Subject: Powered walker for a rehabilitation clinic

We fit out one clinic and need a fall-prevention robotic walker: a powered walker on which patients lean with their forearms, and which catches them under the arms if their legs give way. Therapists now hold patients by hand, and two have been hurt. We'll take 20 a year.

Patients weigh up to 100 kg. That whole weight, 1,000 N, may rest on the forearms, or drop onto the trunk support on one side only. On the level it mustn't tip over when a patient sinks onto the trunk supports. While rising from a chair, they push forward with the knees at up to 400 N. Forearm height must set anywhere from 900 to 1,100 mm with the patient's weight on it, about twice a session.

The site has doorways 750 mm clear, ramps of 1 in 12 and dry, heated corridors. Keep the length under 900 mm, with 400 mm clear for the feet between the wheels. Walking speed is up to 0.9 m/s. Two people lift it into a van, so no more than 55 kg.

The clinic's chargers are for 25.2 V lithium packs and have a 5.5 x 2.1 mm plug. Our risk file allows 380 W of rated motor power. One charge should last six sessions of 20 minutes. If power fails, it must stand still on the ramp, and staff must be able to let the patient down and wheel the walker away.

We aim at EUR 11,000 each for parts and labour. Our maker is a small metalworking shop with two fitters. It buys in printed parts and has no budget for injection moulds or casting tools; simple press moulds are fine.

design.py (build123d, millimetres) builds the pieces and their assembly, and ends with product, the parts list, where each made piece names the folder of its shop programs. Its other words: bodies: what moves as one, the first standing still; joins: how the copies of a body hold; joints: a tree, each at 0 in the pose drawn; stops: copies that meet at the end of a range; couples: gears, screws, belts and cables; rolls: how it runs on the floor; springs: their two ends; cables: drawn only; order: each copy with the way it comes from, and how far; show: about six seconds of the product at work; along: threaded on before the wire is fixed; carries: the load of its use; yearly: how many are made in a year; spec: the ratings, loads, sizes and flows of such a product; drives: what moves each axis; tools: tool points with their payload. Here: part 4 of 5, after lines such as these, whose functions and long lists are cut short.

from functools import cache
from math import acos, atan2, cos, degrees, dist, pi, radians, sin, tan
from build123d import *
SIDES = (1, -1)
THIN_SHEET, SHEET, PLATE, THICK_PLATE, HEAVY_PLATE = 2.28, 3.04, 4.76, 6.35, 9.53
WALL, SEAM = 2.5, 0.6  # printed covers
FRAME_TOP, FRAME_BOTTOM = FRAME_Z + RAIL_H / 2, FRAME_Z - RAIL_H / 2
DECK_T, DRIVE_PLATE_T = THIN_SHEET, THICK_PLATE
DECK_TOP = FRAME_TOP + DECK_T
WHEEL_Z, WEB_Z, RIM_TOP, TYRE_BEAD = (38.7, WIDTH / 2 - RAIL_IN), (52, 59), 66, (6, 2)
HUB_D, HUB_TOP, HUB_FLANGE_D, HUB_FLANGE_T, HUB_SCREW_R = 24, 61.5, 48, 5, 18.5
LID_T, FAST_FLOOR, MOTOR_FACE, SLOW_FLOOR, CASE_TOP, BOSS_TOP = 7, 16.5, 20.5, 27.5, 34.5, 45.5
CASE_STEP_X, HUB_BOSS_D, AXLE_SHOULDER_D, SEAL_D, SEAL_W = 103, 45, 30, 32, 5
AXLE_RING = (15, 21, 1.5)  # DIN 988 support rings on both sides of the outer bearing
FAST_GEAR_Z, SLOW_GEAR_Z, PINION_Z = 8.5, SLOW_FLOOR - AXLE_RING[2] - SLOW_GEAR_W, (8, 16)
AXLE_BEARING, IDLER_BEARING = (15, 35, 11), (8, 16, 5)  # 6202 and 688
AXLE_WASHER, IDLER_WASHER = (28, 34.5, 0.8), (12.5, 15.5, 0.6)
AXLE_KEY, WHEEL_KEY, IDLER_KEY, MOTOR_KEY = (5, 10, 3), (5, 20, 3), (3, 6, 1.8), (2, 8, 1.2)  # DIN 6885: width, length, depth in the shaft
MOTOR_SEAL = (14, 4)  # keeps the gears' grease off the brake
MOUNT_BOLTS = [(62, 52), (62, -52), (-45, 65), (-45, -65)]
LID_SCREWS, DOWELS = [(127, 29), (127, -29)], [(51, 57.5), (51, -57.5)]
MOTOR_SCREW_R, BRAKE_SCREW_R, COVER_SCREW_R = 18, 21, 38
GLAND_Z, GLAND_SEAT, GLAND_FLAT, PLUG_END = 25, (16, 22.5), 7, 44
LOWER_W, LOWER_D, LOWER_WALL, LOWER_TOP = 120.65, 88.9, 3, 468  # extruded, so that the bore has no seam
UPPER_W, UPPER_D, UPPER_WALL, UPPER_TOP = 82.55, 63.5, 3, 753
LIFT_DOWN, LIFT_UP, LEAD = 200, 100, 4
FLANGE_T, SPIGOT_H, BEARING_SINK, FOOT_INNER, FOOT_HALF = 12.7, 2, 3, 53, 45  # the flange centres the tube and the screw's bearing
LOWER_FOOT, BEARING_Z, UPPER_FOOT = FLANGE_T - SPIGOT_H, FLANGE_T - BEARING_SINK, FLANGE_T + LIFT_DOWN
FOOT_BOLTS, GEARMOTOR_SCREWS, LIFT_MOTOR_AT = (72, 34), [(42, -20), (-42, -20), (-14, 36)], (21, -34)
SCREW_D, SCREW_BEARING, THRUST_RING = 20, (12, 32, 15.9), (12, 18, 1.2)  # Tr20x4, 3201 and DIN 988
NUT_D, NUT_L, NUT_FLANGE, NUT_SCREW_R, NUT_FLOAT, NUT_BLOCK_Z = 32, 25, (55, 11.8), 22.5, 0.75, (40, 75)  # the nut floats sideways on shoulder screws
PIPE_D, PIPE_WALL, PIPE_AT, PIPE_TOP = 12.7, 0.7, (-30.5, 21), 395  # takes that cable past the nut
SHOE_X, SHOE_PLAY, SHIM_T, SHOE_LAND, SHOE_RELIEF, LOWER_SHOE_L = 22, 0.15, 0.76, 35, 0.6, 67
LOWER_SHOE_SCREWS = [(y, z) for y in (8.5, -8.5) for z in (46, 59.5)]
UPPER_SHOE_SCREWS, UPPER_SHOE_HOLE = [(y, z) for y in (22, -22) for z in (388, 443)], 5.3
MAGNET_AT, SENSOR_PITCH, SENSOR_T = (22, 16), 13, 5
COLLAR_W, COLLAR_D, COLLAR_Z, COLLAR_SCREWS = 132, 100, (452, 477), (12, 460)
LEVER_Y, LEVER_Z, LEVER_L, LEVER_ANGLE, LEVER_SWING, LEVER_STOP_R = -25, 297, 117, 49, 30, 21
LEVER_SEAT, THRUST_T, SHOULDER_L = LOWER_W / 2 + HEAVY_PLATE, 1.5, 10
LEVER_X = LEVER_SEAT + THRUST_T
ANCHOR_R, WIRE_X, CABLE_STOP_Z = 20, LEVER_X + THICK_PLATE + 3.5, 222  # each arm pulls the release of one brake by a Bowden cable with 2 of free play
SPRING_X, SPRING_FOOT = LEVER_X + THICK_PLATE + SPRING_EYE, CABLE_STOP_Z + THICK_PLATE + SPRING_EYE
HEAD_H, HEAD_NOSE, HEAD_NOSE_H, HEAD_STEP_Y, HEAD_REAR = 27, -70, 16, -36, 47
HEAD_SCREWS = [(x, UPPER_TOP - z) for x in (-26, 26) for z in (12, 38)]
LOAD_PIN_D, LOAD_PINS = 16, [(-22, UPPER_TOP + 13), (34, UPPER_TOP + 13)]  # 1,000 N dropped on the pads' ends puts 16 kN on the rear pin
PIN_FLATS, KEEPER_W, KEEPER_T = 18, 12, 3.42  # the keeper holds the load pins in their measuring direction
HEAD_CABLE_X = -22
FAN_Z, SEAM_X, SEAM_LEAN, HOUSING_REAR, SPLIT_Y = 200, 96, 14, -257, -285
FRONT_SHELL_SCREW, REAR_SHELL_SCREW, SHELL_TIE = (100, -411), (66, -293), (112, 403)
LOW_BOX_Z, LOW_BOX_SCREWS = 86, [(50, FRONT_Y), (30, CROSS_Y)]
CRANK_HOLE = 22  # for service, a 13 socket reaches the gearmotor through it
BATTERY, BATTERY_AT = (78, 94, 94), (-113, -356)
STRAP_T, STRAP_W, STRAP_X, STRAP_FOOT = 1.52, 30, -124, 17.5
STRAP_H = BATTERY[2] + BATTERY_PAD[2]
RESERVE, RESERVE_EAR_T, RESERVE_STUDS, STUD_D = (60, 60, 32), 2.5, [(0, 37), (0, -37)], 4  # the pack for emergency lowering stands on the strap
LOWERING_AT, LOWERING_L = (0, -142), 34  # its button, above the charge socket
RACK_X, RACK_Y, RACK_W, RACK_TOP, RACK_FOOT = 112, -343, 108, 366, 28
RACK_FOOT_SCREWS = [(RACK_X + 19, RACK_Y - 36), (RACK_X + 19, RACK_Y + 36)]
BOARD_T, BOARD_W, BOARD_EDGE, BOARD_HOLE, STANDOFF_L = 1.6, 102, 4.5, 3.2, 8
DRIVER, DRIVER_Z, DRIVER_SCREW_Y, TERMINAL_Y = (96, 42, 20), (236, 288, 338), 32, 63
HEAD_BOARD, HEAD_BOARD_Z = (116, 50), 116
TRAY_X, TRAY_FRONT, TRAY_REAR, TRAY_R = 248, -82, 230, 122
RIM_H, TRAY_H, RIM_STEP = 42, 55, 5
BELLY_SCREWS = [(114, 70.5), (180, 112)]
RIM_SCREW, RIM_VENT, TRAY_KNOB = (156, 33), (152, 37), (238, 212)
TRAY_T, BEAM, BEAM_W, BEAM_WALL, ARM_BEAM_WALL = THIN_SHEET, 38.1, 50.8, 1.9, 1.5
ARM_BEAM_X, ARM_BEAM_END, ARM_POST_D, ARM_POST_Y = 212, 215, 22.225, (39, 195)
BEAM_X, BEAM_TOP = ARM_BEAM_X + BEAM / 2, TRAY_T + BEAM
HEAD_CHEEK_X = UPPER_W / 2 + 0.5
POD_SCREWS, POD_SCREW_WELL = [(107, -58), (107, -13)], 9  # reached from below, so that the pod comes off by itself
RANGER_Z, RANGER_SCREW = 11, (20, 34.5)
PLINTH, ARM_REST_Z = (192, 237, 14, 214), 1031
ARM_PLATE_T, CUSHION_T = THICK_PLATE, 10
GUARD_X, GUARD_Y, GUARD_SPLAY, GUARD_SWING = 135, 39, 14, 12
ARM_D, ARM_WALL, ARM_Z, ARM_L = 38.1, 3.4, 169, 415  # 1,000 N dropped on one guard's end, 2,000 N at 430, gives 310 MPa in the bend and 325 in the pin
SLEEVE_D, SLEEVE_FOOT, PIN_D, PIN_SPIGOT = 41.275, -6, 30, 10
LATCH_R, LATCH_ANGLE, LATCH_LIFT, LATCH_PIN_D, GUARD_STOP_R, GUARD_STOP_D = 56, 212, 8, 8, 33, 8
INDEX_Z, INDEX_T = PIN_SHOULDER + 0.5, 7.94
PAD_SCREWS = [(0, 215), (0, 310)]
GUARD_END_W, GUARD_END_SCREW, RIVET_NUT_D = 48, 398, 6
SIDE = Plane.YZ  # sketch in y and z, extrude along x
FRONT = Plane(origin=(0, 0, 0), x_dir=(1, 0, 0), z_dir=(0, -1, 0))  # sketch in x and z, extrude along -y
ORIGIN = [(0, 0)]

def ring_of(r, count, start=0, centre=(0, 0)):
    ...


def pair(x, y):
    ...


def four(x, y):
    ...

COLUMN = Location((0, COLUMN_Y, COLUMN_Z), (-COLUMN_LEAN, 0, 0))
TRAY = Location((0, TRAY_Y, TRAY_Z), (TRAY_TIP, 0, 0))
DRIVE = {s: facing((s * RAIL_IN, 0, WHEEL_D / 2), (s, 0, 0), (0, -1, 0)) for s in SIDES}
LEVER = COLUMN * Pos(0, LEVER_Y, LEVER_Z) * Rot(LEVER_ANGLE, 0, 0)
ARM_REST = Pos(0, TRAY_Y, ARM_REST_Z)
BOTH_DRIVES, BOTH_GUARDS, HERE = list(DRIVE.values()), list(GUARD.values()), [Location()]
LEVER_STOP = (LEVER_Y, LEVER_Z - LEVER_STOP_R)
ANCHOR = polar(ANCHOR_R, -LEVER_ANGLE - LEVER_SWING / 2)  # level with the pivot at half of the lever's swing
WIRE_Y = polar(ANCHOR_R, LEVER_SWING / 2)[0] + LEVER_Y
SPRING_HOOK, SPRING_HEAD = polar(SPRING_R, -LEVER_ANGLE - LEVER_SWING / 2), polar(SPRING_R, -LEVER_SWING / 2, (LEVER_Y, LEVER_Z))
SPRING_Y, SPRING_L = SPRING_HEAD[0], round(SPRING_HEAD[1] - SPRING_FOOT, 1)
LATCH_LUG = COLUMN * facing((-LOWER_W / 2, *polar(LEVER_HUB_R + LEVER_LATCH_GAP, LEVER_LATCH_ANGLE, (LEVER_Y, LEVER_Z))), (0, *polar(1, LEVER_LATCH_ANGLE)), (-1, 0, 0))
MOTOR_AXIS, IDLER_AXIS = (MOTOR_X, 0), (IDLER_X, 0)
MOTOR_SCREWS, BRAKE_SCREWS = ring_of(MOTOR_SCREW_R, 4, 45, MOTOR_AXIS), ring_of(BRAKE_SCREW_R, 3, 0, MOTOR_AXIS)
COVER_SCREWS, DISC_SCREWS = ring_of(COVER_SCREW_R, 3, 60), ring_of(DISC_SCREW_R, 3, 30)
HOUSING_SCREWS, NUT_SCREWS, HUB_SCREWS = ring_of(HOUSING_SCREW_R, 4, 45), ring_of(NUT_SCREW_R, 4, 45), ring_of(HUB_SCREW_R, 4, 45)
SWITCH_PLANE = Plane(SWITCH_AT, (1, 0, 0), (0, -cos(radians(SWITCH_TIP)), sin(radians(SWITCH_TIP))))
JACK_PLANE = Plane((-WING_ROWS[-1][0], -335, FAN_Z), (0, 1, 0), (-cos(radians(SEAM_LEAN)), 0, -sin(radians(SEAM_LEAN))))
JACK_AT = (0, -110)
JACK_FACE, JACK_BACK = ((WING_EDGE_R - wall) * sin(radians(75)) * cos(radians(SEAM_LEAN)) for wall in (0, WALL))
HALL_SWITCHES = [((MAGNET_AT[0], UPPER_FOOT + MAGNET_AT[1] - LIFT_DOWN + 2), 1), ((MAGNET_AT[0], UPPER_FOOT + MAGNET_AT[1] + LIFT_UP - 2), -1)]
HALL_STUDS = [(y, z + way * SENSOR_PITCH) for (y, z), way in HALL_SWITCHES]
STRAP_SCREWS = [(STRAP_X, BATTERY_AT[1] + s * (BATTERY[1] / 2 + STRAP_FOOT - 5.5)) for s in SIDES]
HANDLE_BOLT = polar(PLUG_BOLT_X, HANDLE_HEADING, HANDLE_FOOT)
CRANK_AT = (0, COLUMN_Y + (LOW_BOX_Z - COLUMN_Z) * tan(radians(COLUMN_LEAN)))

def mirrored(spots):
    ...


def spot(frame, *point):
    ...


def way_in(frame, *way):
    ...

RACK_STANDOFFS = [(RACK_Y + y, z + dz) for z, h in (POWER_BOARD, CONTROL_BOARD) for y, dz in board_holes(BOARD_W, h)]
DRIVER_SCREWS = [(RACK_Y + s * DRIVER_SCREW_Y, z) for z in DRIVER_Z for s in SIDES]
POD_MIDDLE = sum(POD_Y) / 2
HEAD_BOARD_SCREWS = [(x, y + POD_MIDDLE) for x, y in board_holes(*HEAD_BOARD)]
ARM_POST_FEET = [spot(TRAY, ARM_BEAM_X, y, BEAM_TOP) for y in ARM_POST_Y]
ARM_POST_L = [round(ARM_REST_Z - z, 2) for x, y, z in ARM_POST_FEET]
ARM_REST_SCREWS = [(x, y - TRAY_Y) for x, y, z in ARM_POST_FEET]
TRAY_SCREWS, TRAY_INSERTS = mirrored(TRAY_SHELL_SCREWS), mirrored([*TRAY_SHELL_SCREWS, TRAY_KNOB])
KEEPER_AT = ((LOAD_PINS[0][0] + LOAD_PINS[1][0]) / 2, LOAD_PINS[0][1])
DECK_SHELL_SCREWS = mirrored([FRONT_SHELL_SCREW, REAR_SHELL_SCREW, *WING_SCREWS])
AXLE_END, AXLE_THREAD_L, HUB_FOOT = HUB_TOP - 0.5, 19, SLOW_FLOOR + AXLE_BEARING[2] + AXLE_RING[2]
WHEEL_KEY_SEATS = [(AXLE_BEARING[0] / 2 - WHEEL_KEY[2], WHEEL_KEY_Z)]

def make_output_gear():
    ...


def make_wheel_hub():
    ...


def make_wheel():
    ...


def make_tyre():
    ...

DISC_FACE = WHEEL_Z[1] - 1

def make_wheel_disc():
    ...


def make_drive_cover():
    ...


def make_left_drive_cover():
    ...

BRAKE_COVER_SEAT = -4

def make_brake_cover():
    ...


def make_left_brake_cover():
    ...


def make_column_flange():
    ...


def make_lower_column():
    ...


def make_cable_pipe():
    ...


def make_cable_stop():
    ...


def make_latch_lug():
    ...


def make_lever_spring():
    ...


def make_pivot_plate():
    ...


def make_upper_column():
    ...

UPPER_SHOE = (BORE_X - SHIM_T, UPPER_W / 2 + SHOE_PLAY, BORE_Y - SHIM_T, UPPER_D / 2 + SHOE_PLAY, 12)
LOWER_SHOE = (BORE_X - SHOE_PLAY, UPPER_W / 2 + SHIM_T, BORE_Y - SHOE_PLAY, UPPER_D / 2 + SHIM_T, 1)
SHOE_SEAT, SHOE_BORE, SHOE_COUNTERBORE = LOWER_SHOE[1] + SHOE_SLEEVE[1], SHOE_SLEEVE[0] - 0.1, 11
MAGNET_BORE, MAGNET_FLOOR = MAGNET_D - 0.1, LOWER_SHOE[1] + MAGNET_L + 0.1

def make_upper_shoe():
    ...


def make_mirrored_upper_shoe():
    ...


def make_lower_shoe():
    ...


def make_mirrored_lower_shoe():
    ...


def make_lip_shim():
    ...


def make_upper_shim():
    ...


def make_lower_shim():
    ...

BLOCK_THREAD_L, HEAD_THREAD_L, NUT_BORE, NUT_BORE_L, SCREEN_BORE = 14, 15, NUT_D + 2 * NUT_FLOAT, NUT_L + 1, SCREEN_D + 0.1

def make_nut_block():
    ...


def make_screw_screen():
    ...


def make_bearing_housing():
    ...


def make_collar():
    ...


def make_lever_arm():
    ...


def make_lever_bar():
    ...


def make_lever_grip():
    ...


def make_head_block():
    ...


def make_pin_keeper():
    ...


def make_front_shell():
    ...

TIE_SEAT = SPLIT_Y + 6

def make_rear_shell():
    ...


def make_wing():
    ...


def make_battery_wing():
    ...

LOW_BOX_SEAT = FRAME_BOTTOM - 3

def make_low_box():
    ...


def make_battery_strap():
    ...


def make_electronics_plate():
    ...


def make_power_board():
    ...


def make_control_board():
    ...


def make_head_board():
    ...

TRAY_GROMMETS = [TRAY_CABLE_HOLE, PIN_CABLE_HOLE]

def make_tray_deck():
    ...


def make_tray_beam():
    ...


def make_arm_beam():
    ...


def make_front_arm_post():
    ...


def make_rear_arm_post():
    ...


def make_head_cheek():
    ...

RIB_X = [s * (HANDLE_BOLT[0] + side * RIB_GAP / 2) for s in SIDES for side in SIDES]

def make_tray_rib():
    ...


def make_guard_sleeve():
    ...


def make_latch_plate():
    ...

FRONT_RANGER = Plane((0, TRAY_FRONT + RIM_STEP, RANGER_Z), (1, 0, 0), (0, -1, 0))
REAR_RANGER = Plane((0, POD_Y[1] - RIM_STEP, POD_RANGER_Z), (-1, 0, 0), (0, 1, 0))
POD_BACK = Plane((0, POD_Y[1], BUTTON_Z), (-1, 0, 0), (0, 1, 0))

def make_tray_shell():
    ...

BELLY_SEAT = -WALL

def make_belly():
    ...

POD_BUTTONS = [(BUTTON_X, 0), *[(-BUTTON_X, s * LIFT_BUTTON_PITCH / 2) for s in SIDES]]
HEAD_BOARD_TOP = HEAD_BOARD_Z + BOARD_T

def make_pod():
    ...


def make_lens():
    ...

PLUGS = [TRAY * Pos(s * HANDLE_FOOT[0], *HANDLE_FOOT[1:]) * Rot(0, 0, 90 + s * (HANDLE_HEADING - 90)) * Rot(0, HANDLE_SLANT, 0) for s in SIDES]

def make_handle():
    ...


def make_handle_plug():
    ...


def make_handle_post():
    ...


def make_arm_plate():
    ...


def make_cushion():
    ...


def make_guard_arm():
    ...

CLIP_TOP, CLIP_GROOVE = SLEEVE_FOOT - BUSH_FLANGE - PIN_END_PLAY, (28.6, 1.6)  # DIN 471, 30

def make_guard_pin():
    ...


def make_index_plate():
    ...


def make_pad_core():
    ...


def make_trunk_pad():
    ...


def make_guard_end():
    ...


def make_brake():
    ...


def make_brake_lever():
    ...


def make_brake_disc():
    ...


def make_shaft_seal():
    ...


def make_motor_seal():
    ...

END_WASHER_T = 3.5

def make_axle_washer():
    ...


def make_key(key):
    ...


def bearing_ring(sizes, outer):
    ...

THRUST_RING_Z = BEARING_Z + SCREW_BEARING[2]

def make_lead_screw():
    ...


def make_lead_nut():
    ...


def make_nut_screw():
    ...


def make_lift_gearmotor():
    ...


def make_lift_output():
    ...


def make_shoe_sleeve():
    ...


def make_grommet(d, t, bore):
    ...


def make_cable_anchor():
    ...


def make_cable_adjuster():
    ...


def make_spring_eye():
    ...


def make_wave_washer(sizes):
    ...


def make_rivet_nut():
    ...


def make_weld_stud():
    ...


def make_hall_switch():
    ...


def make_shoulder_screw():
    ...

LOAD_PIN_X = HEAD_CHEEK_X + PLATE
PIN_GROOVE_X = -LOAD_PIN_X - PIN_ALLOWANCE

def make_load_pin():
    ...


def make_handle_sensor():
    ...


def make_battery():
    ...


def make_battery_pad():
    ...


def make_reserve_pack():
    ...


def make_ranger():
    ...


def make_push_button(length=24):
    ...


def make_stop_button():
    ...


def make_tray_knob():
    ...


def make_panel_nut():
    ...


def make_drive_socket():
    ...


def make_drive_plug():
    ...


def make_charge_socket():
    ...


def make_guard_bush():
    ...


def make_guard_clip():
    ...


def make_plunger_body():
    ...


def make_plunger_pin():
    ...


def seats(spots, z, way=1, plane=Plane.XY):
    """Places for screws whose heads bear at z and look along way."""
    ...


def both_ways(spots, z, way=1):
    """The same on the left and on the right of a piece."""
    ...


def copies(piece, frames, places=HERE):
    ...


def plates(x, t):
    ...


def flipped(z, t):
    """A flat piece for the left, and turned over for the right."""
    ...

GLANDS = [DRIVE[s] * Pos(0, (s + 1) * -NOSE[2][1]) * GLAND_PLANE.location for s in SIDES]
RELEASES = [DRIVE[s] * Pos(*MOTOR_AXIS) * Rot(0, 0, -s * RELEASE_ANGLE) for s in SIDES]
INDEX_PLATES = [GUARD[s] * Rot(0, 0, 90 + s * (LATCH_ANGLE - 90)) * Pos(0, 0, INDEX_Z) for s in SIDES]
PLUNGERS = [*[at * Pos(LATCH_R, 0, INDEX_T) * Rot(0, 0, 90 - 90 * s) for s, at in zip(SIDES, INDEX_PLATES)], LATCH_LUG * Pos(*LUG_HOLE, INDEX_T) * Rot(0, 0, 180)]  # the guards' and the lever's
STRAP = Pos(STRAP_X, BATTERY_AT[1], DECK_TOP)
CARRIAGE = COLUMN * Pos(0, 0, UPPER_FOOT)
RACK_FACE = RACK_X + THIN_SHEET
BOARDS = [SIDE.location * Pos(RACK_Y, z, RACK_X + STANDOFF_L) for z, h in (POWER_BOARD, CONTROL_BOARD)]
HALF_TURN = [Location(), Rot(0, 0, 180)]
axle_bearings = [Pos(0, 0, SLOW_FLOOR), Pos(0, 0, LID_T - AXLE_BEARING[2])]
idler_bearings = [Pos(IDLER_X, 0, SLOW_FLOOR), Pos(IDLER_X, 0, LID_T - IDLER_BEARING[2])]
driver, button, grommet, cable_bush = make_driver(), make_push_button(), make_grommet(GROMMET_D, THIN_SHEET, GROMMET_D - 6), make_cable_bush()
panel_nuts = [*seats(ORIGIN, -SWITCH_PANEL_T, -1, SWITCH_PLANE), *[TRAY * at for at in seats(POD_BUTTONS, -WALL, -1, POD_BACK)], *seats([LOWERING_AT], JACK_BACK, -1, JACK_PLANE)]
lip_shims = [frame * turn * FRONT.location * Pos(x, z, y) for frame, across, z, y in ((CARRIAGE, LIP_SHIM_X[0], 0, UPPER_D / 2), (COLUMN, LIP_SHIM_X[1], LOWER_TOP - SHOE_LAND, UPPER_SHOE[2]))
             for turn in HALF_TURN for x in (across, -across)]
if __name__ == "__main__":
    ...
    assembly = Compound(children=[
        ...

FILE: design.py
        *copies(make_key(WHEEL_KEY), BOTH_DRIVES, [Pos(x, 0, z) for x, z in WHEEL_KEY_SEATS]),  # Wheel key
        *copies(make_output_gear(), BOTH_DRIVES, seats(ORIGIN, SLOW_GEAR_Z)),  # Output gear
        *copies("Axle ring", BOTH_DRIVES, [Pos(0, 0, z - AXLE_RING[2]) for z in (SLOW_FLOOR, HUB_FOOT)]),  # Axle ring
        *copies(bearing_ring(AXLE_BEARING, True), BOTH_DRIVES, axle_bearings),  # Axle bearing
        *copies(bearing_ring(AXLE_BEARING, False), BOTH_DRIVES, axle_bearings),  # Axle bearing ring
        *copies(make_wave_washer(AXLE_WASHER), BOTH_DRIVES, axle_bearings[1:]),  # Axle wave washer
        *copies(make_wave_washer(IDLER_WASHER), BOTH_DRIVES, idler_bearings[1:]),  # Idler wave washer
        *copies(make_shaft_seal(), BOTH_DRIVES, seats(ORIGIN, BOSS_TOP - SEAL_W)),  # Shaft seal
        *copies(make_motor_seal(), BOTH_DRIVES, seats([MOTOR_AXIS], LID_T - MOTOR_SEAL[1])),  # Motor seal
        *copies("Lid dowel", BOTH_DRIVES, seats(DOWELS, LID_T - 5)),  # Lid dowel
        *copies(make_brake(), BOTH_DRIVES, seats([MOTOR_AXIS], 0)),  # Brake
        *copies(make_brake_disc(), BOTH_DRIVES, seats([MOTOR_AXIS], 0)),  # Brake disc
        *copies(make_brake_lever(), RELEASES),  # Brake lever
        *copies("Brake screw", BOTH_DRIVES, seats(BRAKE_SCREWS, -3, -1)),  # Brake screw
        *copies("Rotor washer", BOTH_DRIVES, seats([MOTOR_AXIS], -10, -1)),  # Rotor washer
        *copies("Rotor screw", BOTH_DRIVES, seats([MOTOR_AXIS], -11, -1)),  # Rotor screw
        DRIVE[1] * make_left_brake_cover(),  # Left brake cover-1
        DRIVE[-1] * make_brake_cover(),  # Brake cover-1
        *copies("Lid screw", BOTH_DRIVES, seats(LID_SCREWS, BRAKE_COVER_SEAT, -1)),  # Lid screw
        *copies("Mount bolt", BOTH_DRIVES, seats(MOUNT_BOLTS, -DRIVE_PLATE_T, -1)),  # Mount bolt
        DRIVE[1] * make_left_drive_cover(),  # Left drive cover-1
        DRIVE[-1] * make_drive_cover(),  # Drive cover-1
        *copies("Cover screw", BOTH_DRIVES, seats(COVER_SCREWS, CASE_TOP + WALL)),  # Cover screw
        *copies(make_drive_socket(), GLANDS, seats(ORIGIN, GLAND_SEAT[1])),  # Drive socket
        *copies(make_drive_plug(), GLANDS, seats(ORIGIN, GLAND_SEAT[1])),  # Drive plug
        *copies("Gland nut", GLANDS, seats(ORIGIN, GLAND_SEAT[0], -1)),  # Gland nut
        *copies(make_wheel_hub(), BOTH_DRIVES),  # Wheel hub
        *copies(make_wheel(), BOTH_DRIVES),  # Wheel
        *copies("Hub screw", BOTH_DRIVES, seats(HUB_SCREWS, WEB_Z[1])),  # Hub screw
        *copies(make_tyre(), BOTH_DRIVES, seats(ORIGIN, sum(WHEEL_Z) / 2)),  # Tyre
        *copies(make_axle_washer(), BOTH_DRIVES, seats(ORIGIN, HUB_TOP)),  # Axle washer
        *copies("Axle screw", BOTH_DRIVES, seats(ORIGIN, HUB_TOP + END_WASHER_T)),  # Axle screw
        *copies(make_wheel_disc(), BOTH_DRIVES),  # Wheel disc
        *copies("Disc screw", BOTH_DRIVES, seats(DISC_SCREWS, DISC_FACE)),  # Disc screw

        COLUMN * make_column_flange(),  # Column flange-1
        COLUMN * make_lower_column(),  # Lower column-1
        *copies(make_pivot_plate(), [COLUMN], plates(LOWER_W / 2, HEAVY_PLATE)),  # Pivot plate
        *copies(make_weld_stud(), [COLUMN], seats(HALL_STUDS, LOWER_W / 2, 1, SIDE)),  # Hall stud
        *copies(make_cable_stop(), [COLUMN], flipped(CABLE_STOP_Z, THICK_PLATE)),  # Cable stop
        LATCH_LUG * make_latch_lug(),  # Latch lug-1
        *copies(make_cable_adjuster(), [COLUMN], seats(pair(WIRE_X, WIRE_Y), CABLE_STOP_Z)),  # Cable adjuster
        *copies("Adjuster nut", [COLUMN], seats(pair(WIRE_X, WIRE_Y), CABLE_STOP_Z + THICK_PLATE)),  # Adjuster nut
        COLUMN * Pos(*PIPE_AT) * make_cable_pipe(),  # Cable pipe-1
        *copies(cable_bush, [COLUMN], [*seats([PIPE_AT], PIPE_TOP), *seats([PIPE_AT], 0, -1)]),  # Column grommet
        *copies("Foot bolt", [COLUMN], seats(four(*FOOT_BOLTS), LOWER_FOOT)),  # Foot bolt
        COLUMN * make_lead_screw(),  # Lead screw-1
        COLUMN * Pos(0, 0, BEARING_Z) * bearing_ring(SCREW_BEARING, True),  # Screw bearing-1
        COLUMN * Pos(0, 0, BEARING_Z) * bearing_ring(SCREW_BEARING, False),  # Screw bearing ring-1
        *copies("Thrust ring", [COLUMN], seats(ORIGIN, THRUST_RING_Z)),  # Thrust ring
        *copies("Lock nut", [COLUMN], seats(ORIGIN, BEARING_Z, -1)),  # Lock nut
        COLUMN * Pos(0, 0, FLANGE_T) * make_bearing_housing(),  # Bearing housing-1
        *copies("Housing screw", [COLUMN], seats(HOUSING_SCREWS, 0, -1)),  # Housing screw
        COLUMN * make_lift_gearmotor(),  # Lift gearmotor-1
        COLUMN * make_lift_output(),  # Lift output-1
        *copies("Gearmotor screw", [COLUMN], seats(GEARMOTOR_SCREWS, -4, -1)),  # Gearmotor screw
        COLUMN * make_upper_column(),  # Upper column-1
        *copies(cable_bush, [COLUMN], seats([(HEAD_CABLE_X, 0)], UPPER_TOP + HEAD_H)),  # Upper grommet
        CARRIAGE * make_nut_block(),  # Nut block-1
        CARRIAGE * Pos(0, 0, NUT_BLOCK_Z[0] + NUT_BORE_L) * make_screw_screen(),  # Screw screen-1
        CARRIAGE * Pos(0, 0, NUT_BLOCK_Z[0]) * make_lead_nut(),  # Lead nut-1
        *copies(make_nut_screw(), [CARRIAGE], seats(NUT_SCREWS, NUT_BLOCK_Z[0], -1)),  # Nut screw
        *copies(make_lip_shim(), lip_shims),  # Lip shim
        *copies(make_lower_shim(), [CARRIAGE * turn * SIDE.location for turn in HALF_TURN], flipped(UPPER_W / 2, SHIM_T)),  # Lower shim
        *copies(make_lower_shoe(), [CARRIAGE], HALF_TURN),  # Lower shoe
        *copies(make_mirrored_lower_shoe(), [CARRIAGE], HALF_TURN),  # Mirrored lower shoe
        *copies(make_shoe_sleeve(), [CARRIAGE * turn for turn in HALF_TURN], seats(LOWER_SHOE_SCREWS, LOWER_SHOE[1], 1, SIDE)),  # Shoe sleeve
        *copies("Lower shoe screw", [CARRIAGE], both_ways(LOWER_SHOE_SCREWS, SHOE_SEAT)),  # Lower shoe screw
        *copies("Magnet", [CARRIAGE], seats([MAGNET_AT], MAGNET_FLOOR, -1, SIDE)),  # Magnet
        *copies(make_upper_shim(), [COLUMN * turn * SIDE.location for turn in HALF_TURN], flipped(UPPER_SHOE[0], SHIM_T)),  # Upper shim
        *copies(make_upper_shoe(), [COLUMN], HALF_TURN),  # Upper shoe
        *copies(make_mirrored_upper_shoe(), [COLUMN], HALF_TURN),  # Mirrored upper shoe
        *copies("Upper shoe screw", [COLUMN], both_ways(UPPER_SHOE_SCREWS, LOWER_W / 2)),  # Upper shoe screw
        COLUMN * make_collar(),  # Collar-1
        *copies("Collar screw", [COLUMN], seats(pair(*COLLAR_SCREWS), -COLLAR_D / 2, -1, FRONT)),  # Collar screw
        *copies(make_hall_switch(), [COLUMN], [SIDE.location * Pos(*at, LOWER_W / 2) * Rot(0, 0, 90 - 90 * way) for at, way in HALL_SWITCHES]),  # Hall switch
        *copies("Hall nut", [COLUMN], seats(HALL_STUDS, LOWER_W / 2 + SENSOR_T, 1, SIDE)),  # Hall nut
        *copies("Lever stop", [COLUMN], both_ways([LEVER_STOP], LEVER_SEAT)),  # Lever stop
        *copies("Thrust washer", [LEVER], both_ways(ORIGIN, LEVER_SEAT) + both_ways(ORIGIN, LEVER_X + THICK_PLATE)),  # Thrust washer
        *copies(make_lever_arm(), [LEVER], plates(LEVER_X, THICK_PLATE)),  # Lever arm
        *copies(make_cable_anchor(), [LEVER], [at * Rot(0, 0, -s * LEVER_ANGLE) for s, at in zip(SIDES, both_ways([ANCHOR], LEVER_X + THICK_PLATE))]),  # Cable anchor
        *copies(make_spring_eye(), [COLUMN], both_ways([SPRING_HEAD], LEVER_X + THICK_PLATE) + seats(pair(SPRING_X, SPRING_Y), CABLE_STOP_Z + THICK_PLATE)),  # Spring eye
        *copies(make_lever_spring(), [COLUMN], seats(pair(SPRING_X, SPRING_Y), SPRING_FOOT)),  # Lever spring
        *copies(make_shoulder_screw(), [LEVER], both_ways(ORIGIN, LEVER_SEAT)),  # Shoulder screw
        LEVER * Pos(0, 0, LEVER_L) * SIDE.location * make_lever_bar(),  # Lever bar-1
        LEVER * Pos(0, 0, LEVER_L) * SIDE.location * make_lever_grip(),  # Lever grip-1
        *copies("Lever screw", [LEVER], both_ways([(0, LEVER_L)], LEVER_X + THICK_PLATE)),  # Lever screw
        COLUMN * make_head_block(),  # Head block-1
        *copies("Head screw", [COLUMN], seats(HEAD_SCREWS, -UPPER_D / 2, -1, FRONT)),  # Head screw
        *copies(make_load_pin(), [COLUMN], seats(LOAD_PINS, 0, 1, SIDE)),  # Load pin
        *copies(make_pin_keeper(), [COLUMN], seats([KEEPER_AT], LOAD_PIN_X, 1, SIDE)),  # Pin keeper
        *copies("Keeper screw", [COLUMN], seats([KEEPER_AT], LOAD_PIN_X + KEEPER_T, 1, SIDE)),  # Keeper screw
        *copies("Pin shim", [COLUMN], seats(LOAD_PINS, -LOAD_PIN_X, -1, SIDE)),  # Pin shim
        *copies("Pin clip", [COLUMN], seats(LOAD_PINS, PIN_GROOVE_X - 1.32, 1, SIDE)),  # Pin clip

        Pos(*BATTERY_AT, DECK_TOP) * make_battery(),  # Battery-1
        STRAP * make_battery_strap(),  # Battery strap-1
        *copies("Pack stud", [STRAP], seats(RESERVE_STUDS, STRAP_H)),  # Pack stud
        STRAP * Pos(0, 0, BATTERY[2]) * make_battery_pad(),  # Battery pad-1
        STRAP * Pos(0, 0, STRAP_H + STRAP_T) * make_reserve_pack(),  # Reserve pack-1
        *copies("Pack nut", [STRAP], seats(RESERVE_STUDS, STRAP_H + STRAP_T + RESERVE_EAR_T)),  # Pack nut
        *copies("Strap screw", seats(STRAP_SCREWS, DECK_TOP + STRAP_T)),  # Strap screw
        Location() * make_electronics_plate(),  # Electronics plate-1
        *copies("Rack screw", seats(RACK_FOOT_SCREWS, DECK_TOP + THIN_SHEET)),  # Rack screw
        *copies("Standoff", seats(RACK_STANDOFFS, RACK_X, 1, SIDE)),  # Standoff
        *copies(driver, seats([(RACK_Y, z) for z in DRIVER_Z[:2]], RACK_X, 1, SIDE)),  # Wheel driver
        *copies(driver, seats([(RACK_Y, DRIVER_Z[2])], RACK_X, 1, SIDE)),  # Lift driver
        *copies("Driver screw", seats(DRIVER_SCREWS, RACK_FACE, 1, SIDE)),  # Driver screw
        BOARDS[0] * make_power_board(),  # Power board-1
        BOARDS[1] * make_control_board(),  # Control board-1
        *copies("Board screw", seats(RACK_STANDOFFS, RACK_X + STANDOFF_L + BOARD_T, 1, SIDE)),  # Board screw
        Location() * make_front_shell(),  # Front shell-1
        Location() * make_rear_shell(),  # Rear shell-1
        Location() * make_wing(),  # Wing-1
        Location() * make_battery_wing(),  # Battery wing-1
        *copies("Shell insert", seats(DECK_SHELL_SCREWS, DECK_TOP, -1)),  # Shell insert
        *copies("Shell screw", seats(DECK_SHELL_SCREWS, FRAME_TOP, -1)),  # Shell screw
        *copies("Tie insert", seats(pair(*SHELL_TIE), -SPLIT_Y, -1, FRONT)),  # Tie insert
        *copies("Tie screw", seats(pair(*SHELL_TIE), -TIE_SEAT, -1, FRONT)),  # Tie screw
        SWITCH_PLANE.location * button,  # Main switch-1
        *copies(make_push_button(LOWERING_L), seats([LOWERING_AT], JACK_FACE, 1, JACK_PLANE)),  # Lowering button
        *copies(make_panel_nut(), panel_nuts),  # Panel nut
        *copies(make_charge_socket(), seats([JACK_AT], JACK_FACE, 1, JACK_PLANE)),  # Charge socket
        *copies("Socket nut", seats([JACK_AT], JACK_BACK, -1, JACK_PLANE)),  # Socket nut
        Location() * make_low_box(),  # Low box-1
        *copies("Low box screw", seats(mirrored(LOW_BOX_SCREWS), LOW_BOX_SEAT, -1)),  # Low box screw
        *copies(make_grommet(CRANK_HOLE, WALL, 0), seats([CRANK_AT], LOW_BOX_Z + WALL, -1)),  # Crank plug

        TRAY * make_tray_deck(),  # Tray deck-1
        TRAY * Pos(0, GUARD_Y, BEAM_TOP - BEAM / 2) * make_tray_beam(),  # Tray beam-1
        *copies(make_arm_beam(), [TRAY], seats(pair(ARM_BEAM_X, 0), BEAM_TOP - BEAM / 2)),  # Arm beam
        *copies(make_front_arm_post(), seats(pair(*ARM_POST_FEET[0][:2]), ARM_REST_Z - ARM_POST_L[0])),  # Front arm post
        *copies(make_rear_arm_post(), seats(pair(*ARM_POST_FEET[1][:2]), ARM_REST_Z - ARM_POST_L[1])),  # Rear arm post
        *copies(grommet, [TRAY], seats(TRAY_GROMMETS, 0)),  # Tray grommet
        *copies("Tray nut", [TRAY], seats(mirrored(BELLY_SCREWS), TRAY_T)),  # Tray nut
        *copies(make_head_cheek(), [TRAY], plates(HEAD_CHEEK_X, PLATE)),  # Head cheek
        *copies(make_tray_rib(), [TRAY], [SIDE.location * Pos(0, 0, x - SHEET / 2) for x in RIB_X]),  # Tray rib
        *copies(make_guard_sleeve(), BOTH_GUARDS),  # Guard sleeve
        *copies(make_latch_plate(), [g * at for g, at in zip(BOTH_GUARDS, flipped(TRAY_H - PLATE, PLATE))]),  # Latch plate
        *copies(make_guard_bush(), BOTH_GUARDS, [*seats(ORIGIN, TRAY_H), *seats(ORIGIN, SLEEVE_FOOT, -1)]),  # Guard bush
        TRAY * make_tray_shell(),  # Tray shell-1
        *copies("Tray insert", [TRAY], seats(TRAY_INSERTS, TRAY_T, -1)),  # Tray insert
        *copies("Tray screw", [TRAY], seats(TRAY_SCREWS, 0, -1)),  # Tray screw
        *copies(make_tray_knob(), [TRAY], seats(pair(*TRAY_KNOB), 0, -1)),  # Tray knob
        *copies("Rim screw", [TRAY], both_ways([RIM_SCREW], TRAY_X)),  # Rim screw
        TRAY * make_belly(),  # Belly-1
        *copies("Belly screw", [TRAY], seats(mirrored(BELLY_SCREWS), BELLY_SEAT, -1)),  # Belly screw
        TRAY * make_pod(),  # Pod-1
        TRAY * make_lens(),  # Lens-1
        *copies("Pod insert", [TRAY], seats(mirrored(POD_SCREWS), TRAY_H, -1)),  # Pod insert
        *copies("Pod screw", [TRAY], seats(mirrored(POD_SCREWS), TRAY_H - WALL, -1)),  # Pod screw
        TRAY * Pos(0, POD_MIDDLE, HEAD_BOARD_Z) * make_head_board(),  # Head board-1
        *copies("Head board insert", [TRAY], seats(HEAD_BOARD_SCREWS, HEAD_BOARD_TOP, -1)),  # Head board insert
        *copies("Head board screw", [TRAY], seats(HEAD_BOARD_SCREWS, HEAD_BOARD_Z, -1)),  # Head board screw
        *copies(make_stop_button(), [TRAY], seats(POD_BUTTONS[:1], 0, 1, POD_BACK)),  # Stop button
        *copies(button, [TRAY], seats(POD_BUTTONS[1:], 0, 1, POD_BACK)),  # Lift button
        *copies(make_ranger(), [TRAY], [FRONT_RANGER.location, REAR_RANGER.location]),  # Ranger
        *copies("Ranger screw", [TRAY * FRONT_RANGER.location, TRAY * REAR_RANGER.location], seats(pair(*RANGER_SCREW), 0)),  # Ranger screw
        TRAY * make_handle(),  # Handle-1
        *copies(make_handle_plug(), PLUGS),  # Handle plug
        *copies(make_handle_sensor(), [TRAY], seats(pair(*HANDLE_BOLT), TRAY_T)),  # Handle sensor
        *copies(make_handle_post(), [TRAY], seats(pair(*HANDLE_BOLT), 0)),  # Handle post
        *copies("Handle bolt", [TRAY], seats(pair(*HANDLE_BOLT), 0, -1)),  # Handle bolt
        *copies(make_arm_plate(), [ARM_REST], flipped(0, ARM_PLATE_T)),  # Arm plate
        *copies(make_cushion(), [ARM_REST], flipped(ARM_PLATE_T, CUSHION_T)),  # Cushion
        *copies("Arm rest screw", [ARM_REST], seats(mirrored(ARM_REST_SCREWS), ARM_PLATE_T)),  # Arm rest screw

        *copies(make_guard_pin(), BOTH_GUARDS),  # Guard pin
        *copies(make_index_plate(), INDEX_PLATES),  # Index plate
        *copies(make_guard_arm(), BOTH_GUARDS),  # Guard arm
        *copies(make_guard_clip(), BOTH_GUARDS, seats(ORIGIN, CLIP_TOP - CLIP_GROOVE[1] + 0.02)),  # Guard clip
        *copies(make_plunger_body(), PLUNGERS),  # Plunger body
        *copies(make_plunger_pin(), [*PLUNGERS[:2], PLUNGERS[2] * Rot(0, 0, 90)]),  # Plunger pin

        *copies("Guard stop", INDEX_PLATES, seats([(GUARD_STOP_R, 0)], INDEX_T)),  # Guard stop
        *copies(make_pad_core(), BOTH_GUARDS),  # Pad core
        *copies("Pad insert", BOTH_GUARDS, seats(PAD_SCREWS, ARM_Z + ARM_D / 2, -1)),  # Pad insert
        *copies("Pad screw", BOTH_GUARDS, seats(PAD_SCREWS, ARM_Z - ARM_D / 2, -1)),  # Pad screw
        *copies(make_trunk_pad(), BOTH_GUARDS),  # Trunk pad
        *copies(make_guard_end(), BOTH_GUARDS),  # Guard end
        *copies(make_rivet_nut(), BOTH_GUARDS, seats([(0, GUARD_END_SCREW)], ARM_Z - ARM_D / 2 + 0.3)),  # Rivet nut
        *copies("Guard end screw", BOTH_GUARDS, seats([(0, GUARD_END_SCREW)], ARM_Z - ARM_D / 2 - 3, -1)),  # Guard end screw
    ])


# ---------------------------------------------------------------- The product

STEEL, FRAME_STEEL, ALUMINIUM, BENT_ALUMINIUM = "mild steel S235", "structural steel S355", "aluminium 6061-T6", "aluminium 5052-H32"
WHITE, YELLOW, BLACK, ZINC = "#f1efe8 paint", "#e0a81c paint", "black paint", "zinc steel"
YELLOW_FOAM = "#e0a81c plastic"
NAME = {1: "left", -1: "right"}
UP, DOWN, LEFT, RIGHT, AHEAD, BEHIND = (0, 0, 1), (0, 0, -1), (1, 0, 0), (-1, 0, 0), (0, -1, 0), (0, 1, 0)

MADE = {
    (STEEL, WHITE): ["Knee bush", "Caster socket", "Stay"],
    (STEEL, YELLOW): ["Handle", "Handle plug"],
    (STEEL, ZINC): ["Battery strap", "Post sleeve", "Pin keeper", "Front arm post", "Rear arm post", "Tray rib", "Guard sleeve"],
    (FRAME_STEEL, WHITE): ["Base tube", "Cross tube", "Gusset", "Foot plate", "Deck", "Drive plate", "Post packer", "Post plate", "Guard pin", "Index plate", "Guard arm"],
    (FRAME_STEEL, ZINC): ["Tray deck", "Tray beam", "Arm beam", "Head cheek", "Latch plate"],
    ("alloy steel 42CrMo4", "steel"): ["Axle", "Idler shaft", "Motor pinion"],
    ("steel C45", "steel"): ["Idler gear", "Output gear"],
    ("stainless steel 303", "stainless steel"): ["Wheel hub"],
    ("stainless steel 304", "stainless steel"): ["Lip shim", "Upper shim", "Lower shim", "Post shim"],
    ("spring steel", "steel"): ["Lever spring"],
    (ALUMINIUM, WHITE): ["Post", "Gear case", "Gear lid", "Wheel", "Column flange", "Lower column", "Pivot plate", "Cable stop", "Latch lug", "Knee prop", "Upper column", "Handle post", "Lever arm", "Arm plate"],
    (ALUMINIUM, BLACK): ["Leg"],
    (ALUMINIUM, "aluminium"): ["Nut block", "Screw screen", "Cable pipe", "Bearing housing", "Lever bar"],
    (ALUMINIUM, "#232733 paint"): ["Head block"],
    (BENT_ALUMINIUM, WHITE): ["Knee plate"],
    (BENT_ALUMINIUM, "aluminium"): ["Electronics plate"],
    ("acetal (POM)", "white plastic"): ["Upper shoe", "Mirrored upper shoe", "Lower shoe", "Mirrored lower shoe"],
    ("PA12", WHITE): ["Corner cap", "Right corner cap", "Drive cover", "Left drive cover", "Brake cover", "Left brake cover", "Wheel disc", "Collar", "Front shell", "Rear shell", "Wing",
                      "Battery wing", "Low box", "Tray shell", "Belly", "Pod", "Guard end"],
    ("PA12", YELLOW): ["Post grip"],
    ("PA12", "white plastic"): ["Pad core"],
    ("resin", "#5cf0a8 plastic"): ["Lens"],
    ("foam", YELLOW_FOAM): ["Knee pad", "Cushion", "Trunk pad"],
    ("foam", "#1b2133 plastic"): ["Lever grip"],
    ("rubber NR", "#2e2f33 rubber"): ["Tyre"],
    ("FR4", "green plastic"): ["Power board", "Control board", "Head board"],
}


def thread(d, pitch, z0, z1, spots=ORIGIN, male=False):
    return [{"male": male, "d": d, "pitch": pitch, "from": [x, y, z0], "to": [x, y, z1]} for x, y in spots]


def bought(name, finish, material, grams, **more):
    return {"bought": name, "finish": finish, "material": material, "grams": grams, **more}


CASTER = "swivel castor 125 mm, M12 stem, 80 kg"
ROLLER = "anti-tip wheel 75 x 22 with spanner bush"
WHEEL_MOTOR = "flat brushless motor 24 V 100 W, 0.27 N m, 60 x 38, with keyed and tapped shaft, Hall sensors and encoder"
BRAKE = "spring-applied brake 24 V 5 W, 0.6 N m, 48 x 17, with hand release lever"
GEARMOTOR = "permanent-magnet DC motor 24 V 180 W, 10% duty, with two-start worm gear, 150 rpm, 7.2 N m, with Hall encoder and a hexagon for a crank"
LEAD_SCREW = "lead screw Tr20x4 with machined end and bronze flange nut"
SCREW_BEARING_NAME = "double-row angular contact ball bearing 3201-2RS, 12x32x15.9"
PLUNGER = "index plunger M12x1.5 with hexagon collar, hardened pin 8, stroke 8, return spring, pull ring and a 5 V Hall sensor that is on while the pin is out"
BUTTON_THREAD = thread(22, 1, 0, -12, male=True)
BOUGHT = {
    "Caster stem": bought(CASTER, ZINC, "steel", 120, threads=thread(12, 1.75, FRAME_BOTTOM, FRAME_BOTTOM + 25, male=True)),
    "Caster fork": bought(CASTER, "#f1efe8 plastic", "PA6", 210),
    "Caster wheel": bought(CASTER, "#f1efe8 plastic", "PA6", 190),
    "Caster tread": bought(CASTER, "#4a4c52 rubber", "TPE", 80),
    "Tube plug": bought("ribbed plug for square tube 25.4", "#f1efe8 plastic", "LDPE", 3),
    "Roller bush": bought(ROLLER, ZINC, "steel", 18),
    "Roller": bought(ROLLER, "black rubber", "TPE", 90),
    "Wheel motor": bought(WHEEL_MOTOR, "aluminium", "aluminium", 240, threads=thread(4, 0.7, 0, 7, ring_of(MOTOR_SCREW_R, 4, 45))),
    "Wheel rotor": bought(WHEEL_MOTOR, "steel", "steel", 130, threads=thread(3, 0.5, -MOTOR_FACE - 10, -MOTOR_FACE)),
    "Brake": bought(BRAKE, "blackened steel", "steel", 95),
    "Brake disc": bought(BRAKE, "steel", "steel", 15), "Brake lever": bought(BRAKE, ZINC, "steel", 8),
    "Axle bearing": {"bought": "BEARING 6202"}, "Axle bearing ring": {"bought": "BEARING 6202"},
    "Idler bearing": {"bought": "BEARING 688"}, "Idler bearing ring": {"bought": "BEARING 688"},
    "Axle wave washer": bought("bearing preload wave washer 28x34.5x0.4, free height 3, 150 N at 0.8", "blackened steel", "spring steel", 1),
    "Idler wave washer": bought("bearing preload wave washer 12.5x15.5x0.2, free height 1.5, 25 N at 0.6", "blackened steel", "spring steel", 0.1),
    "Axle key": bought("parallel key DIN 6885 A 5x5x10", "steel", "steel", 2),
    "Wheel key": bought("parallel key DIN 6885 A 5x5x20", "steel", "steel", 4),
    "Idler key": bought("parallel key DIN 6885 A 3x3x6", "steel", "steel", 0.4),
    "Motor key": bought("parallel key DIN 6885 A 2x2x8", "steel", "steel", 0.2),
    "Motor seal": bought("radial shaft seal 8x14x4", "black rubber", "rubber NBR", 1),
    "Shaft seal": bought("radial shaft seal 24x32x5", "black rubber", "rubber NBR", 4),
    "Axle washer": bought("countersunk end washer 6.6x22x3.5", ZINC, "steel", 8),
    "Deck gland": {"bought": "GLAND M16", "finish": "nickel"},
    "Drive socket": bought("keyed motor socket M15, 3 x 15 A and 12 signal pins", "nickel", "brass", 20, threads=[*thread(16, 1.5, 0, -12, male=True), *thread(15, 1, 3, 12, male=True)]),
    "Drive plug": bought("keyed motor plug M15, 3 x 15 A and 12 signal pins", "#3a3b40 plastic", "PA6", 30, threads=thread(15, 1, 3, 13)),
    "Lead screw": bought(LEAD_SCREW, "steel", "steel", 760, threads=thread(12, 1, -1, BEARING_Z, male=True)),
    "Lead nut": bought(LEAD_SCREW, "bronze", "bronze", 300),
    "Nut screw": bought("shoulder screw 6x12, M5", "blackened steel", "steel", 6, threads=thread(5, 0.8, 0, -9.5, male=True)),
    "Screw bearing": bought(SCREW_BEARING_NAME, "steel", "steel", 40), "Screw bearing ring": bought(SCREW_BEARING_NAME, "steel", "steel", 18),
    "Lift gearmotor": bought(GEARMOTOR, "aluminium", "aluminium", 1220), "Lift output": bought(GEARMOTOR, "steel", "steel", 160),
    "Hall switch": bought("Hall proximity switch 5 V with lead, 24 x 12 x 5", "black plastic", "PBT", 5),
    "Hall stud": bought("aluminium weld stud M3x10", "aluminium", "aluminium", 0.2, threads=thread(3, 0.5, 1.5, 10, male=True)),
    "Rivet nut": bought("knurled blind rivet nut M4, flush head, for walls of 3 to 5", ZINC, "steel", 1.4, threads=thread(4, 0.7, 6.5, 12.5)),
    "Shoe sleeve": bought("steel spacer sleeve 10x6.2x10", ZINC, "steel", 2),
    **{name: bought("open cable grommet 20, for sheet of 2 to 2.3", "black rubber", "rubber EPDM", 1) for name in ("Deck grommet", "Tray grommet")},
    "Release grommet": bought("open cable grommet 10, for sheet of 2 to 2.3", "black rubber", "rubber EPDM", 0.5),
    "Crank plug": bought("blind grommet 22, for a wall of 2.5", "#f1efe8 rubber", "rubber EPDM", 2),
    **{name: bought("split strain-relief bush 11.3, for cable of 6", "black plastic", "PA6", 1) for name in ("Column grommet", "Upper grommet")},
    "Shoulder screw": bought("short-thread shoulder screw 10x10, M8x9", "blackened steel", "steel", 19, threads=thread(8, 1.25, 0, -9, male=True)),
    "Spring eye": bought("anchor M4 for extension springs, with hexagon and eye", ZINC, "steel", 1.6, threads=thread(4, 0.7, 0, -6, male=True)),
    "Cable anchor": bought("clamping screw nipple M5 for wire of 1.5", ZINC, "steel", 4, threads=thread(5, 0.8, 0, -6, male=True)),
    "Cable adjuster": bought("Bowden cable adjuster M6", "nickel", "brass", 6, threads=thread(6, 1, -3, 13, male=True)),
    "Load pin": bought("load-measuring pin 16 x 100, 25 kN, two axes, with amplifier, 5 V", "stainless steel", "stainless steel", 170),
    "Handle sensor": bought("through-bolt shear force sensor 28 x 20, 500 N, with amplifier, 5 V", "stainless steel", "stainless steel", 55),
    "Battery": bought("lithium-ion battery 25.2 V 10 Ah, 50 A, with protection board and thermistor", "#24408c plastic", "ABS", 1250),
    "Battery pad": bought("self-adhesive cellular rubber strip 30 x 86, 3 thick and squeezed to 2", "black rubber", "rubber EPDM", 1.5),
    "Reserve pack": bought("NiMH battery 18 V 0.7 Ah, 10 A, low self-discharge, with resettable fuse, in a case with two ears", "#2f6b45 plastic", "ABS", 230),
    "Wheel driver": bought("brushless servo driver 24 V, 5 A, 15 A peak, RS-485", "black plastic", "aluminium", 130, threads=thread(4, 0.7, 0, -8, pair(DRIVER_SCREW_Y, 0))),
    "Lift driver": bought("DC motor driver 24 V, 10 A, 15 A peak, RS-485", "black plastic", "aluminium", 130, threads=thread(4, 0.7, 0, -8, pair(DRIVER_SCREW_Y, 0))),
    "Main switch": bought("latching push switch 22 mm, 24 V 2 A", "#7fa3c0 plastic", "PC", 20, threads=BUTTON_THREAD),
    "Lift button": bought("push button 22 mm, 24 V 2 A", "grey plastic", "PC", 20, threads=BUTTON_THREAD),
    "Lowering button": bought("push button 22 mm, two changeover contacts, break before make, 24 V 16 A", "red plastic", "PC", 35, threads=BUTTON_THREAD),
    "Stop button": bought("emergency stop button 22 mm, latching, two break contacts, 24 V 2 A", "red plastic", "PC", 35, threads=BUTTON_THREAD),
    "Panel nut": bought("panel nut M22x1", "nickel", "brass", 4, threads=thread(22, 1, 0, 3)),
    "Charge socket": {"bought": "JACK 5.5x2.1"},
    "Tray knob": bought("thumb screw M4x10 with a knob of 20", YELLOW_FOAM, "steel", 4, threads=thread(4, 0.7, 0, -10, male=True)),
    "Ranger": bought("infrared distance sensor 5 V, 50 to 1500 mm", "black plastic", "ABS", 14, threads=thread(3, 0.5, -WALL, -WALL - 8, pair(*RANGER_SCREW))),
    "Guard bush": bought("flanged plain bush 30x34x16", "bronze", "bronze", 34),
    "Guard clip": bought("circlip DIN 471 30x1.5", "blackened steel", "spring steel", 3.3, flexible=True),
    "Plunger body": bought(PLUNGER, ZINC, "steel", 23, threads=thread(12, 1.5, 0, -INDEX_T, male=True)),
    "Plunger pin": bought(PLUNGER, ZINC, "steel", 22),
}
BRIGHT = ["Post bolt", "Post nut", "Leg bolt", "Leg nut", "Roller bolt", "Roller nut", "Knee bolt", "Stay bolt", "Stay nut", "Rim screw", "Lever screw", "Ranger screw", "Mount bolt", "Collar screw", "Head screw"]


def named(piece, *numbers):
    return [f"{piece}-{k}" for k in numbers or (1,)]


def every(piece, count):
    return named(piece, *range(1, count + 1))


def on_side(s, piece, count=1):
    """The copies on one side: the left ones come first."""
    return named(piece, *[k + 1 + count * (s < 0) for k in range(count)])


def one(s, piece, k=0, count=1):
    return on_side(s, piece, count)[k]


def sided(s, *pieces):
    return [copy for piece in pieces for copy in (on_side(s, *piece) if isinstance(piece, tuple) else on_side(s, piece))]


def put(names, way=None, travel=30, frame=Location()):
    return {"put": names, "from": way_in(frame, *way), "travel": travel} if way else {"put": names}


def group(name, *steps):
    return {"group": name, "steps": list(steps)}


def outward(s):
    return (s, 0, 0)


def hinge(name, on, frame, at, axis, **more):
    return {"name": name, "type": "hinge", "on": on, "moves": name, "at": spot(frame, *at), "axis": way_in(frame, *axis), **more}


TRAY_COPIES = {"Tray deck": 1, "Tray beam": 1, "Head cheek": 2, "Tray rib": 4, "Arm beam": 2, "Front arm post": 2, "Rear arm post": 2, "Tray grommet": 2, "Guard sleeve": 2, "Latch plate": 2, "Guard bush": 4,
               "Tray shell": 1, "Tray insert": 8, "Tray screw": 6, "Belly": 1, "Belly screw": 4, "Pod": 1, "Lens": 1, "Pod insert": 4, "Pod screw": 4, "Head board": 1, "Head board insert": 4,
               "Head board screw": 4, "Stop button": 1, "Lift button": 2, "Ranger": 2, "Ranger screw": 4, "Handle": 1, "Handle plug": 2, "Handle sensor": 2, "Handle post": 2, "Handle bolt": 2,
               "Arm plate": 2, "Cushion": 2, "Arm rest screw": 4, "Upper column": 1, "Nut block": 1, "Lead nut": 1, "Nut screw": 4, "Lower shoe": 2, "Mirrored lower shoe": 2, "Lower shim": 4,
               "Lip shim": 4, "Shoe sleeve": 8, "Lower shoe screw": 8, "Magnet": 1, "Head block": 1, "Head screw": 4, "Load pin": 2, "Pin clip": 2, "Pin keeper": 1, "Keeper screw": 1, "Tray nut": 4,
               "Screw screen": 1, "Upper grommet": 1, "Pin shim": 2, "Tray knob": 2, "Rim screw": 2}
LOWER_SHOES = [f"{hand} shoe-{k}" for k in (1, 2) for hand in ("Lower", "Mirrored lower")]
bodies = {
    "frame": ["Base tube-1"],
    "lift": [*[copy for piece, count in TRAY_COPIES.items() for copy in every(piece, count)], *named("Panel nut", 2, 3, 4)],
    "lift screw": ["Lead screw-1", "Screw bearing ring-1", "Thrust ring-1", "Lock nut-1", "Lift output-1"],
    "lever": [*every("Lever arm", 2), "Lever bar-1", "Lever grip-1", *every("Lever screw", 2), *every("Cable anchor", 2), *every("Spring eye", 2)],
    "lever latch": ["Plunger pin-3"],
}
joints = [
    {"name": "lift", "type": "slide", "on": "frame", "moves": "lift", "at": spot(COLUMN, 0, 0, LOWER_TOP), "axis": way_in(COLUMN, *UP), "range": [-LIFT_DOWN, LIFT_UP]},
    hinge("lift screw", "frame", COLUMN, (0, 0, FLANGE_T), UP),
    hinge("lever", "frame", LEVER, (0, 0, 0), LEFT, range=[0, LEVER_SWING], after={"lever latch": LATCH_LIFT}, holds_by=["Plunger pin-3", "Lever arm-2"]),
    {"name": "lever latch", "type": "slide", "on": "frame", "moves": "lever latch", "at": spot(PLUNGERS[2], 0, 0, 0), "axis": way_in(PLUNGERS[2], *UP), "range": [0, LATCH_LIFT]},
]
stops = [
    {"joint": "lift", "at": -LIFT_DOWN, "between": ["Upper column-1", "Column flange-1"]},
    {"joint": "lift", "at": LIFT_UP, "between": ["Lower shoe-1", "Upper shoe-1"]},
    *[{"joint": "lever", "at": at, "between": ["Lever arm-1", "Lever stop-1"]} for at in (0, LEVER_SWING)],
    *[{"joint": "lever latch", "at": at, "between": ["Plunger pin-3", "Plunger body-3"]} for at in (0, LATCH_LIFT)],
]
springs = [{"copy": one(s, "Lever spring"), "from": ["frame", spot(COLUMN, s * SPRING_X, SPRING_Y, SPRING_FOOT)], "to": ["lever", spot(COLUMN, s * SPRING_X, *SPRING_HEAD)]} for s in SIDES]
couples = [{"follows": "lift screw", "drive": "lift", "ratio": -360 / LEAD, "between": ["Lead screw-1", "Lead nut-1"], "unit": True}]
# At a thread friction of 0.15 the screw turns 7.2 N m into 3,500 N, and locks itself. With 100 kg on the guards, weight and a shoe friction of 0.25 ask up to 3,430 N at the top.
drives = [{"joint": "lift", "by": ["Lift gearmotor-1", "Lift output-1"], "rated": 3500, "peak": 5000, "speed": 10}]
SHELL_OF_INSERT = ["Front shell-1"] * 2 + ["Rear shell-1"] * 2 + ["Wing-1", "Battery wing-1"] * 2
# Every screw in a metal thread, the caster stems and the lead screw's lock nut are set with thread locker.
joins = [
    # MIG fillet welds; the latch plates' are dressed flush
    *[[a, b, "weld"] for a, b in (("Cross tube-1", "Base tube-1"), ("Deck-1", "Base tube-1"), ("Deck-1", "Cross tube-1"), ("Lower column-1", "Column flange-1"), ("Latch lug-1", "Lower column-1"), ("Tray beam-1", "Tray deck-1"))],
    *[[rib, frame, "weld"] for rib in every("Tray rib", 4) for frame in ("Tray deck-1", "Tray beam-1")],
    ["Knee pad-1", "Knee plate-1", "glue"], ["Lever grip-1", "Lever bar-1", "glue"], ["Magnet-1", "Lower shoe-1", "press"], ["Lens-1", "Pod-1", "glue"],
    ["Battery pad-1", "Battery strap-1", "glue"], ["Screw screen-1", "Nut block-1", "glue"], ["Cable pipe-1", "Column flange-1", "glue"],
    *[[copy, "Upper column-1" if k < 4 else "Lower column-1", "glue"] for k, copy in enumerate(every("Lip shim", 8))],
    *[[copy, LOWER_SHOES[k // 2], "press"] for k, copy in enumerate(every("Shoe sleeve", 8))],
    *[[copy, "Lower column-1", "weld"] for copy in every("Hall stud", 2)],  # stud-welded over their end faces
    ["Screw bearing ring-1", "Lead screw-1", "press"], ["Upper grommet-1", "Head block-1", "press"], *[[copy, "Cable pipe-1", "press"] for copy in every("Column grommet", 2)],
    *[[copy, wall, "snap"] for piece, count, wall in (("Deck grommet", 2, "Deck-1"), ("Release grommet", 2, "Deck-1"), ("Crank plug", 1, "Low box-1"), ("Tray grommet", 2, "Tray deck-1"))
      for copy in every(piece, count)],
    # Self-clinching parts
    *[[copy, sheet, "press"] for piece, count, sheet in (("Standoff", 8, "Electronics plate-1"), ("Deck nut", 4, "Deck-1"), ("Tray nut", 4, "Tray deck-1"), ("Pack stud", 2, "Battery strap-1"))
      for copy in every(piece, count)],
    # Knurled inserts are melted in rather than pressed
    *[[copy, shell, "press"] for copy, shell in zip(every("Shell insert", 8), SHELL_OF_INSERT)],
    *[[copy, "Front shell-1", "press"] for copy in every("Tie insert", 2)],
    *[[copy, "Tray shell-1", "press"] for copy in every("Tray insert", 8)],
    *[[copy, "Pod-1", "press"] for copy in every("Pod insert", 4) + every("Head board insert", 4)],
]
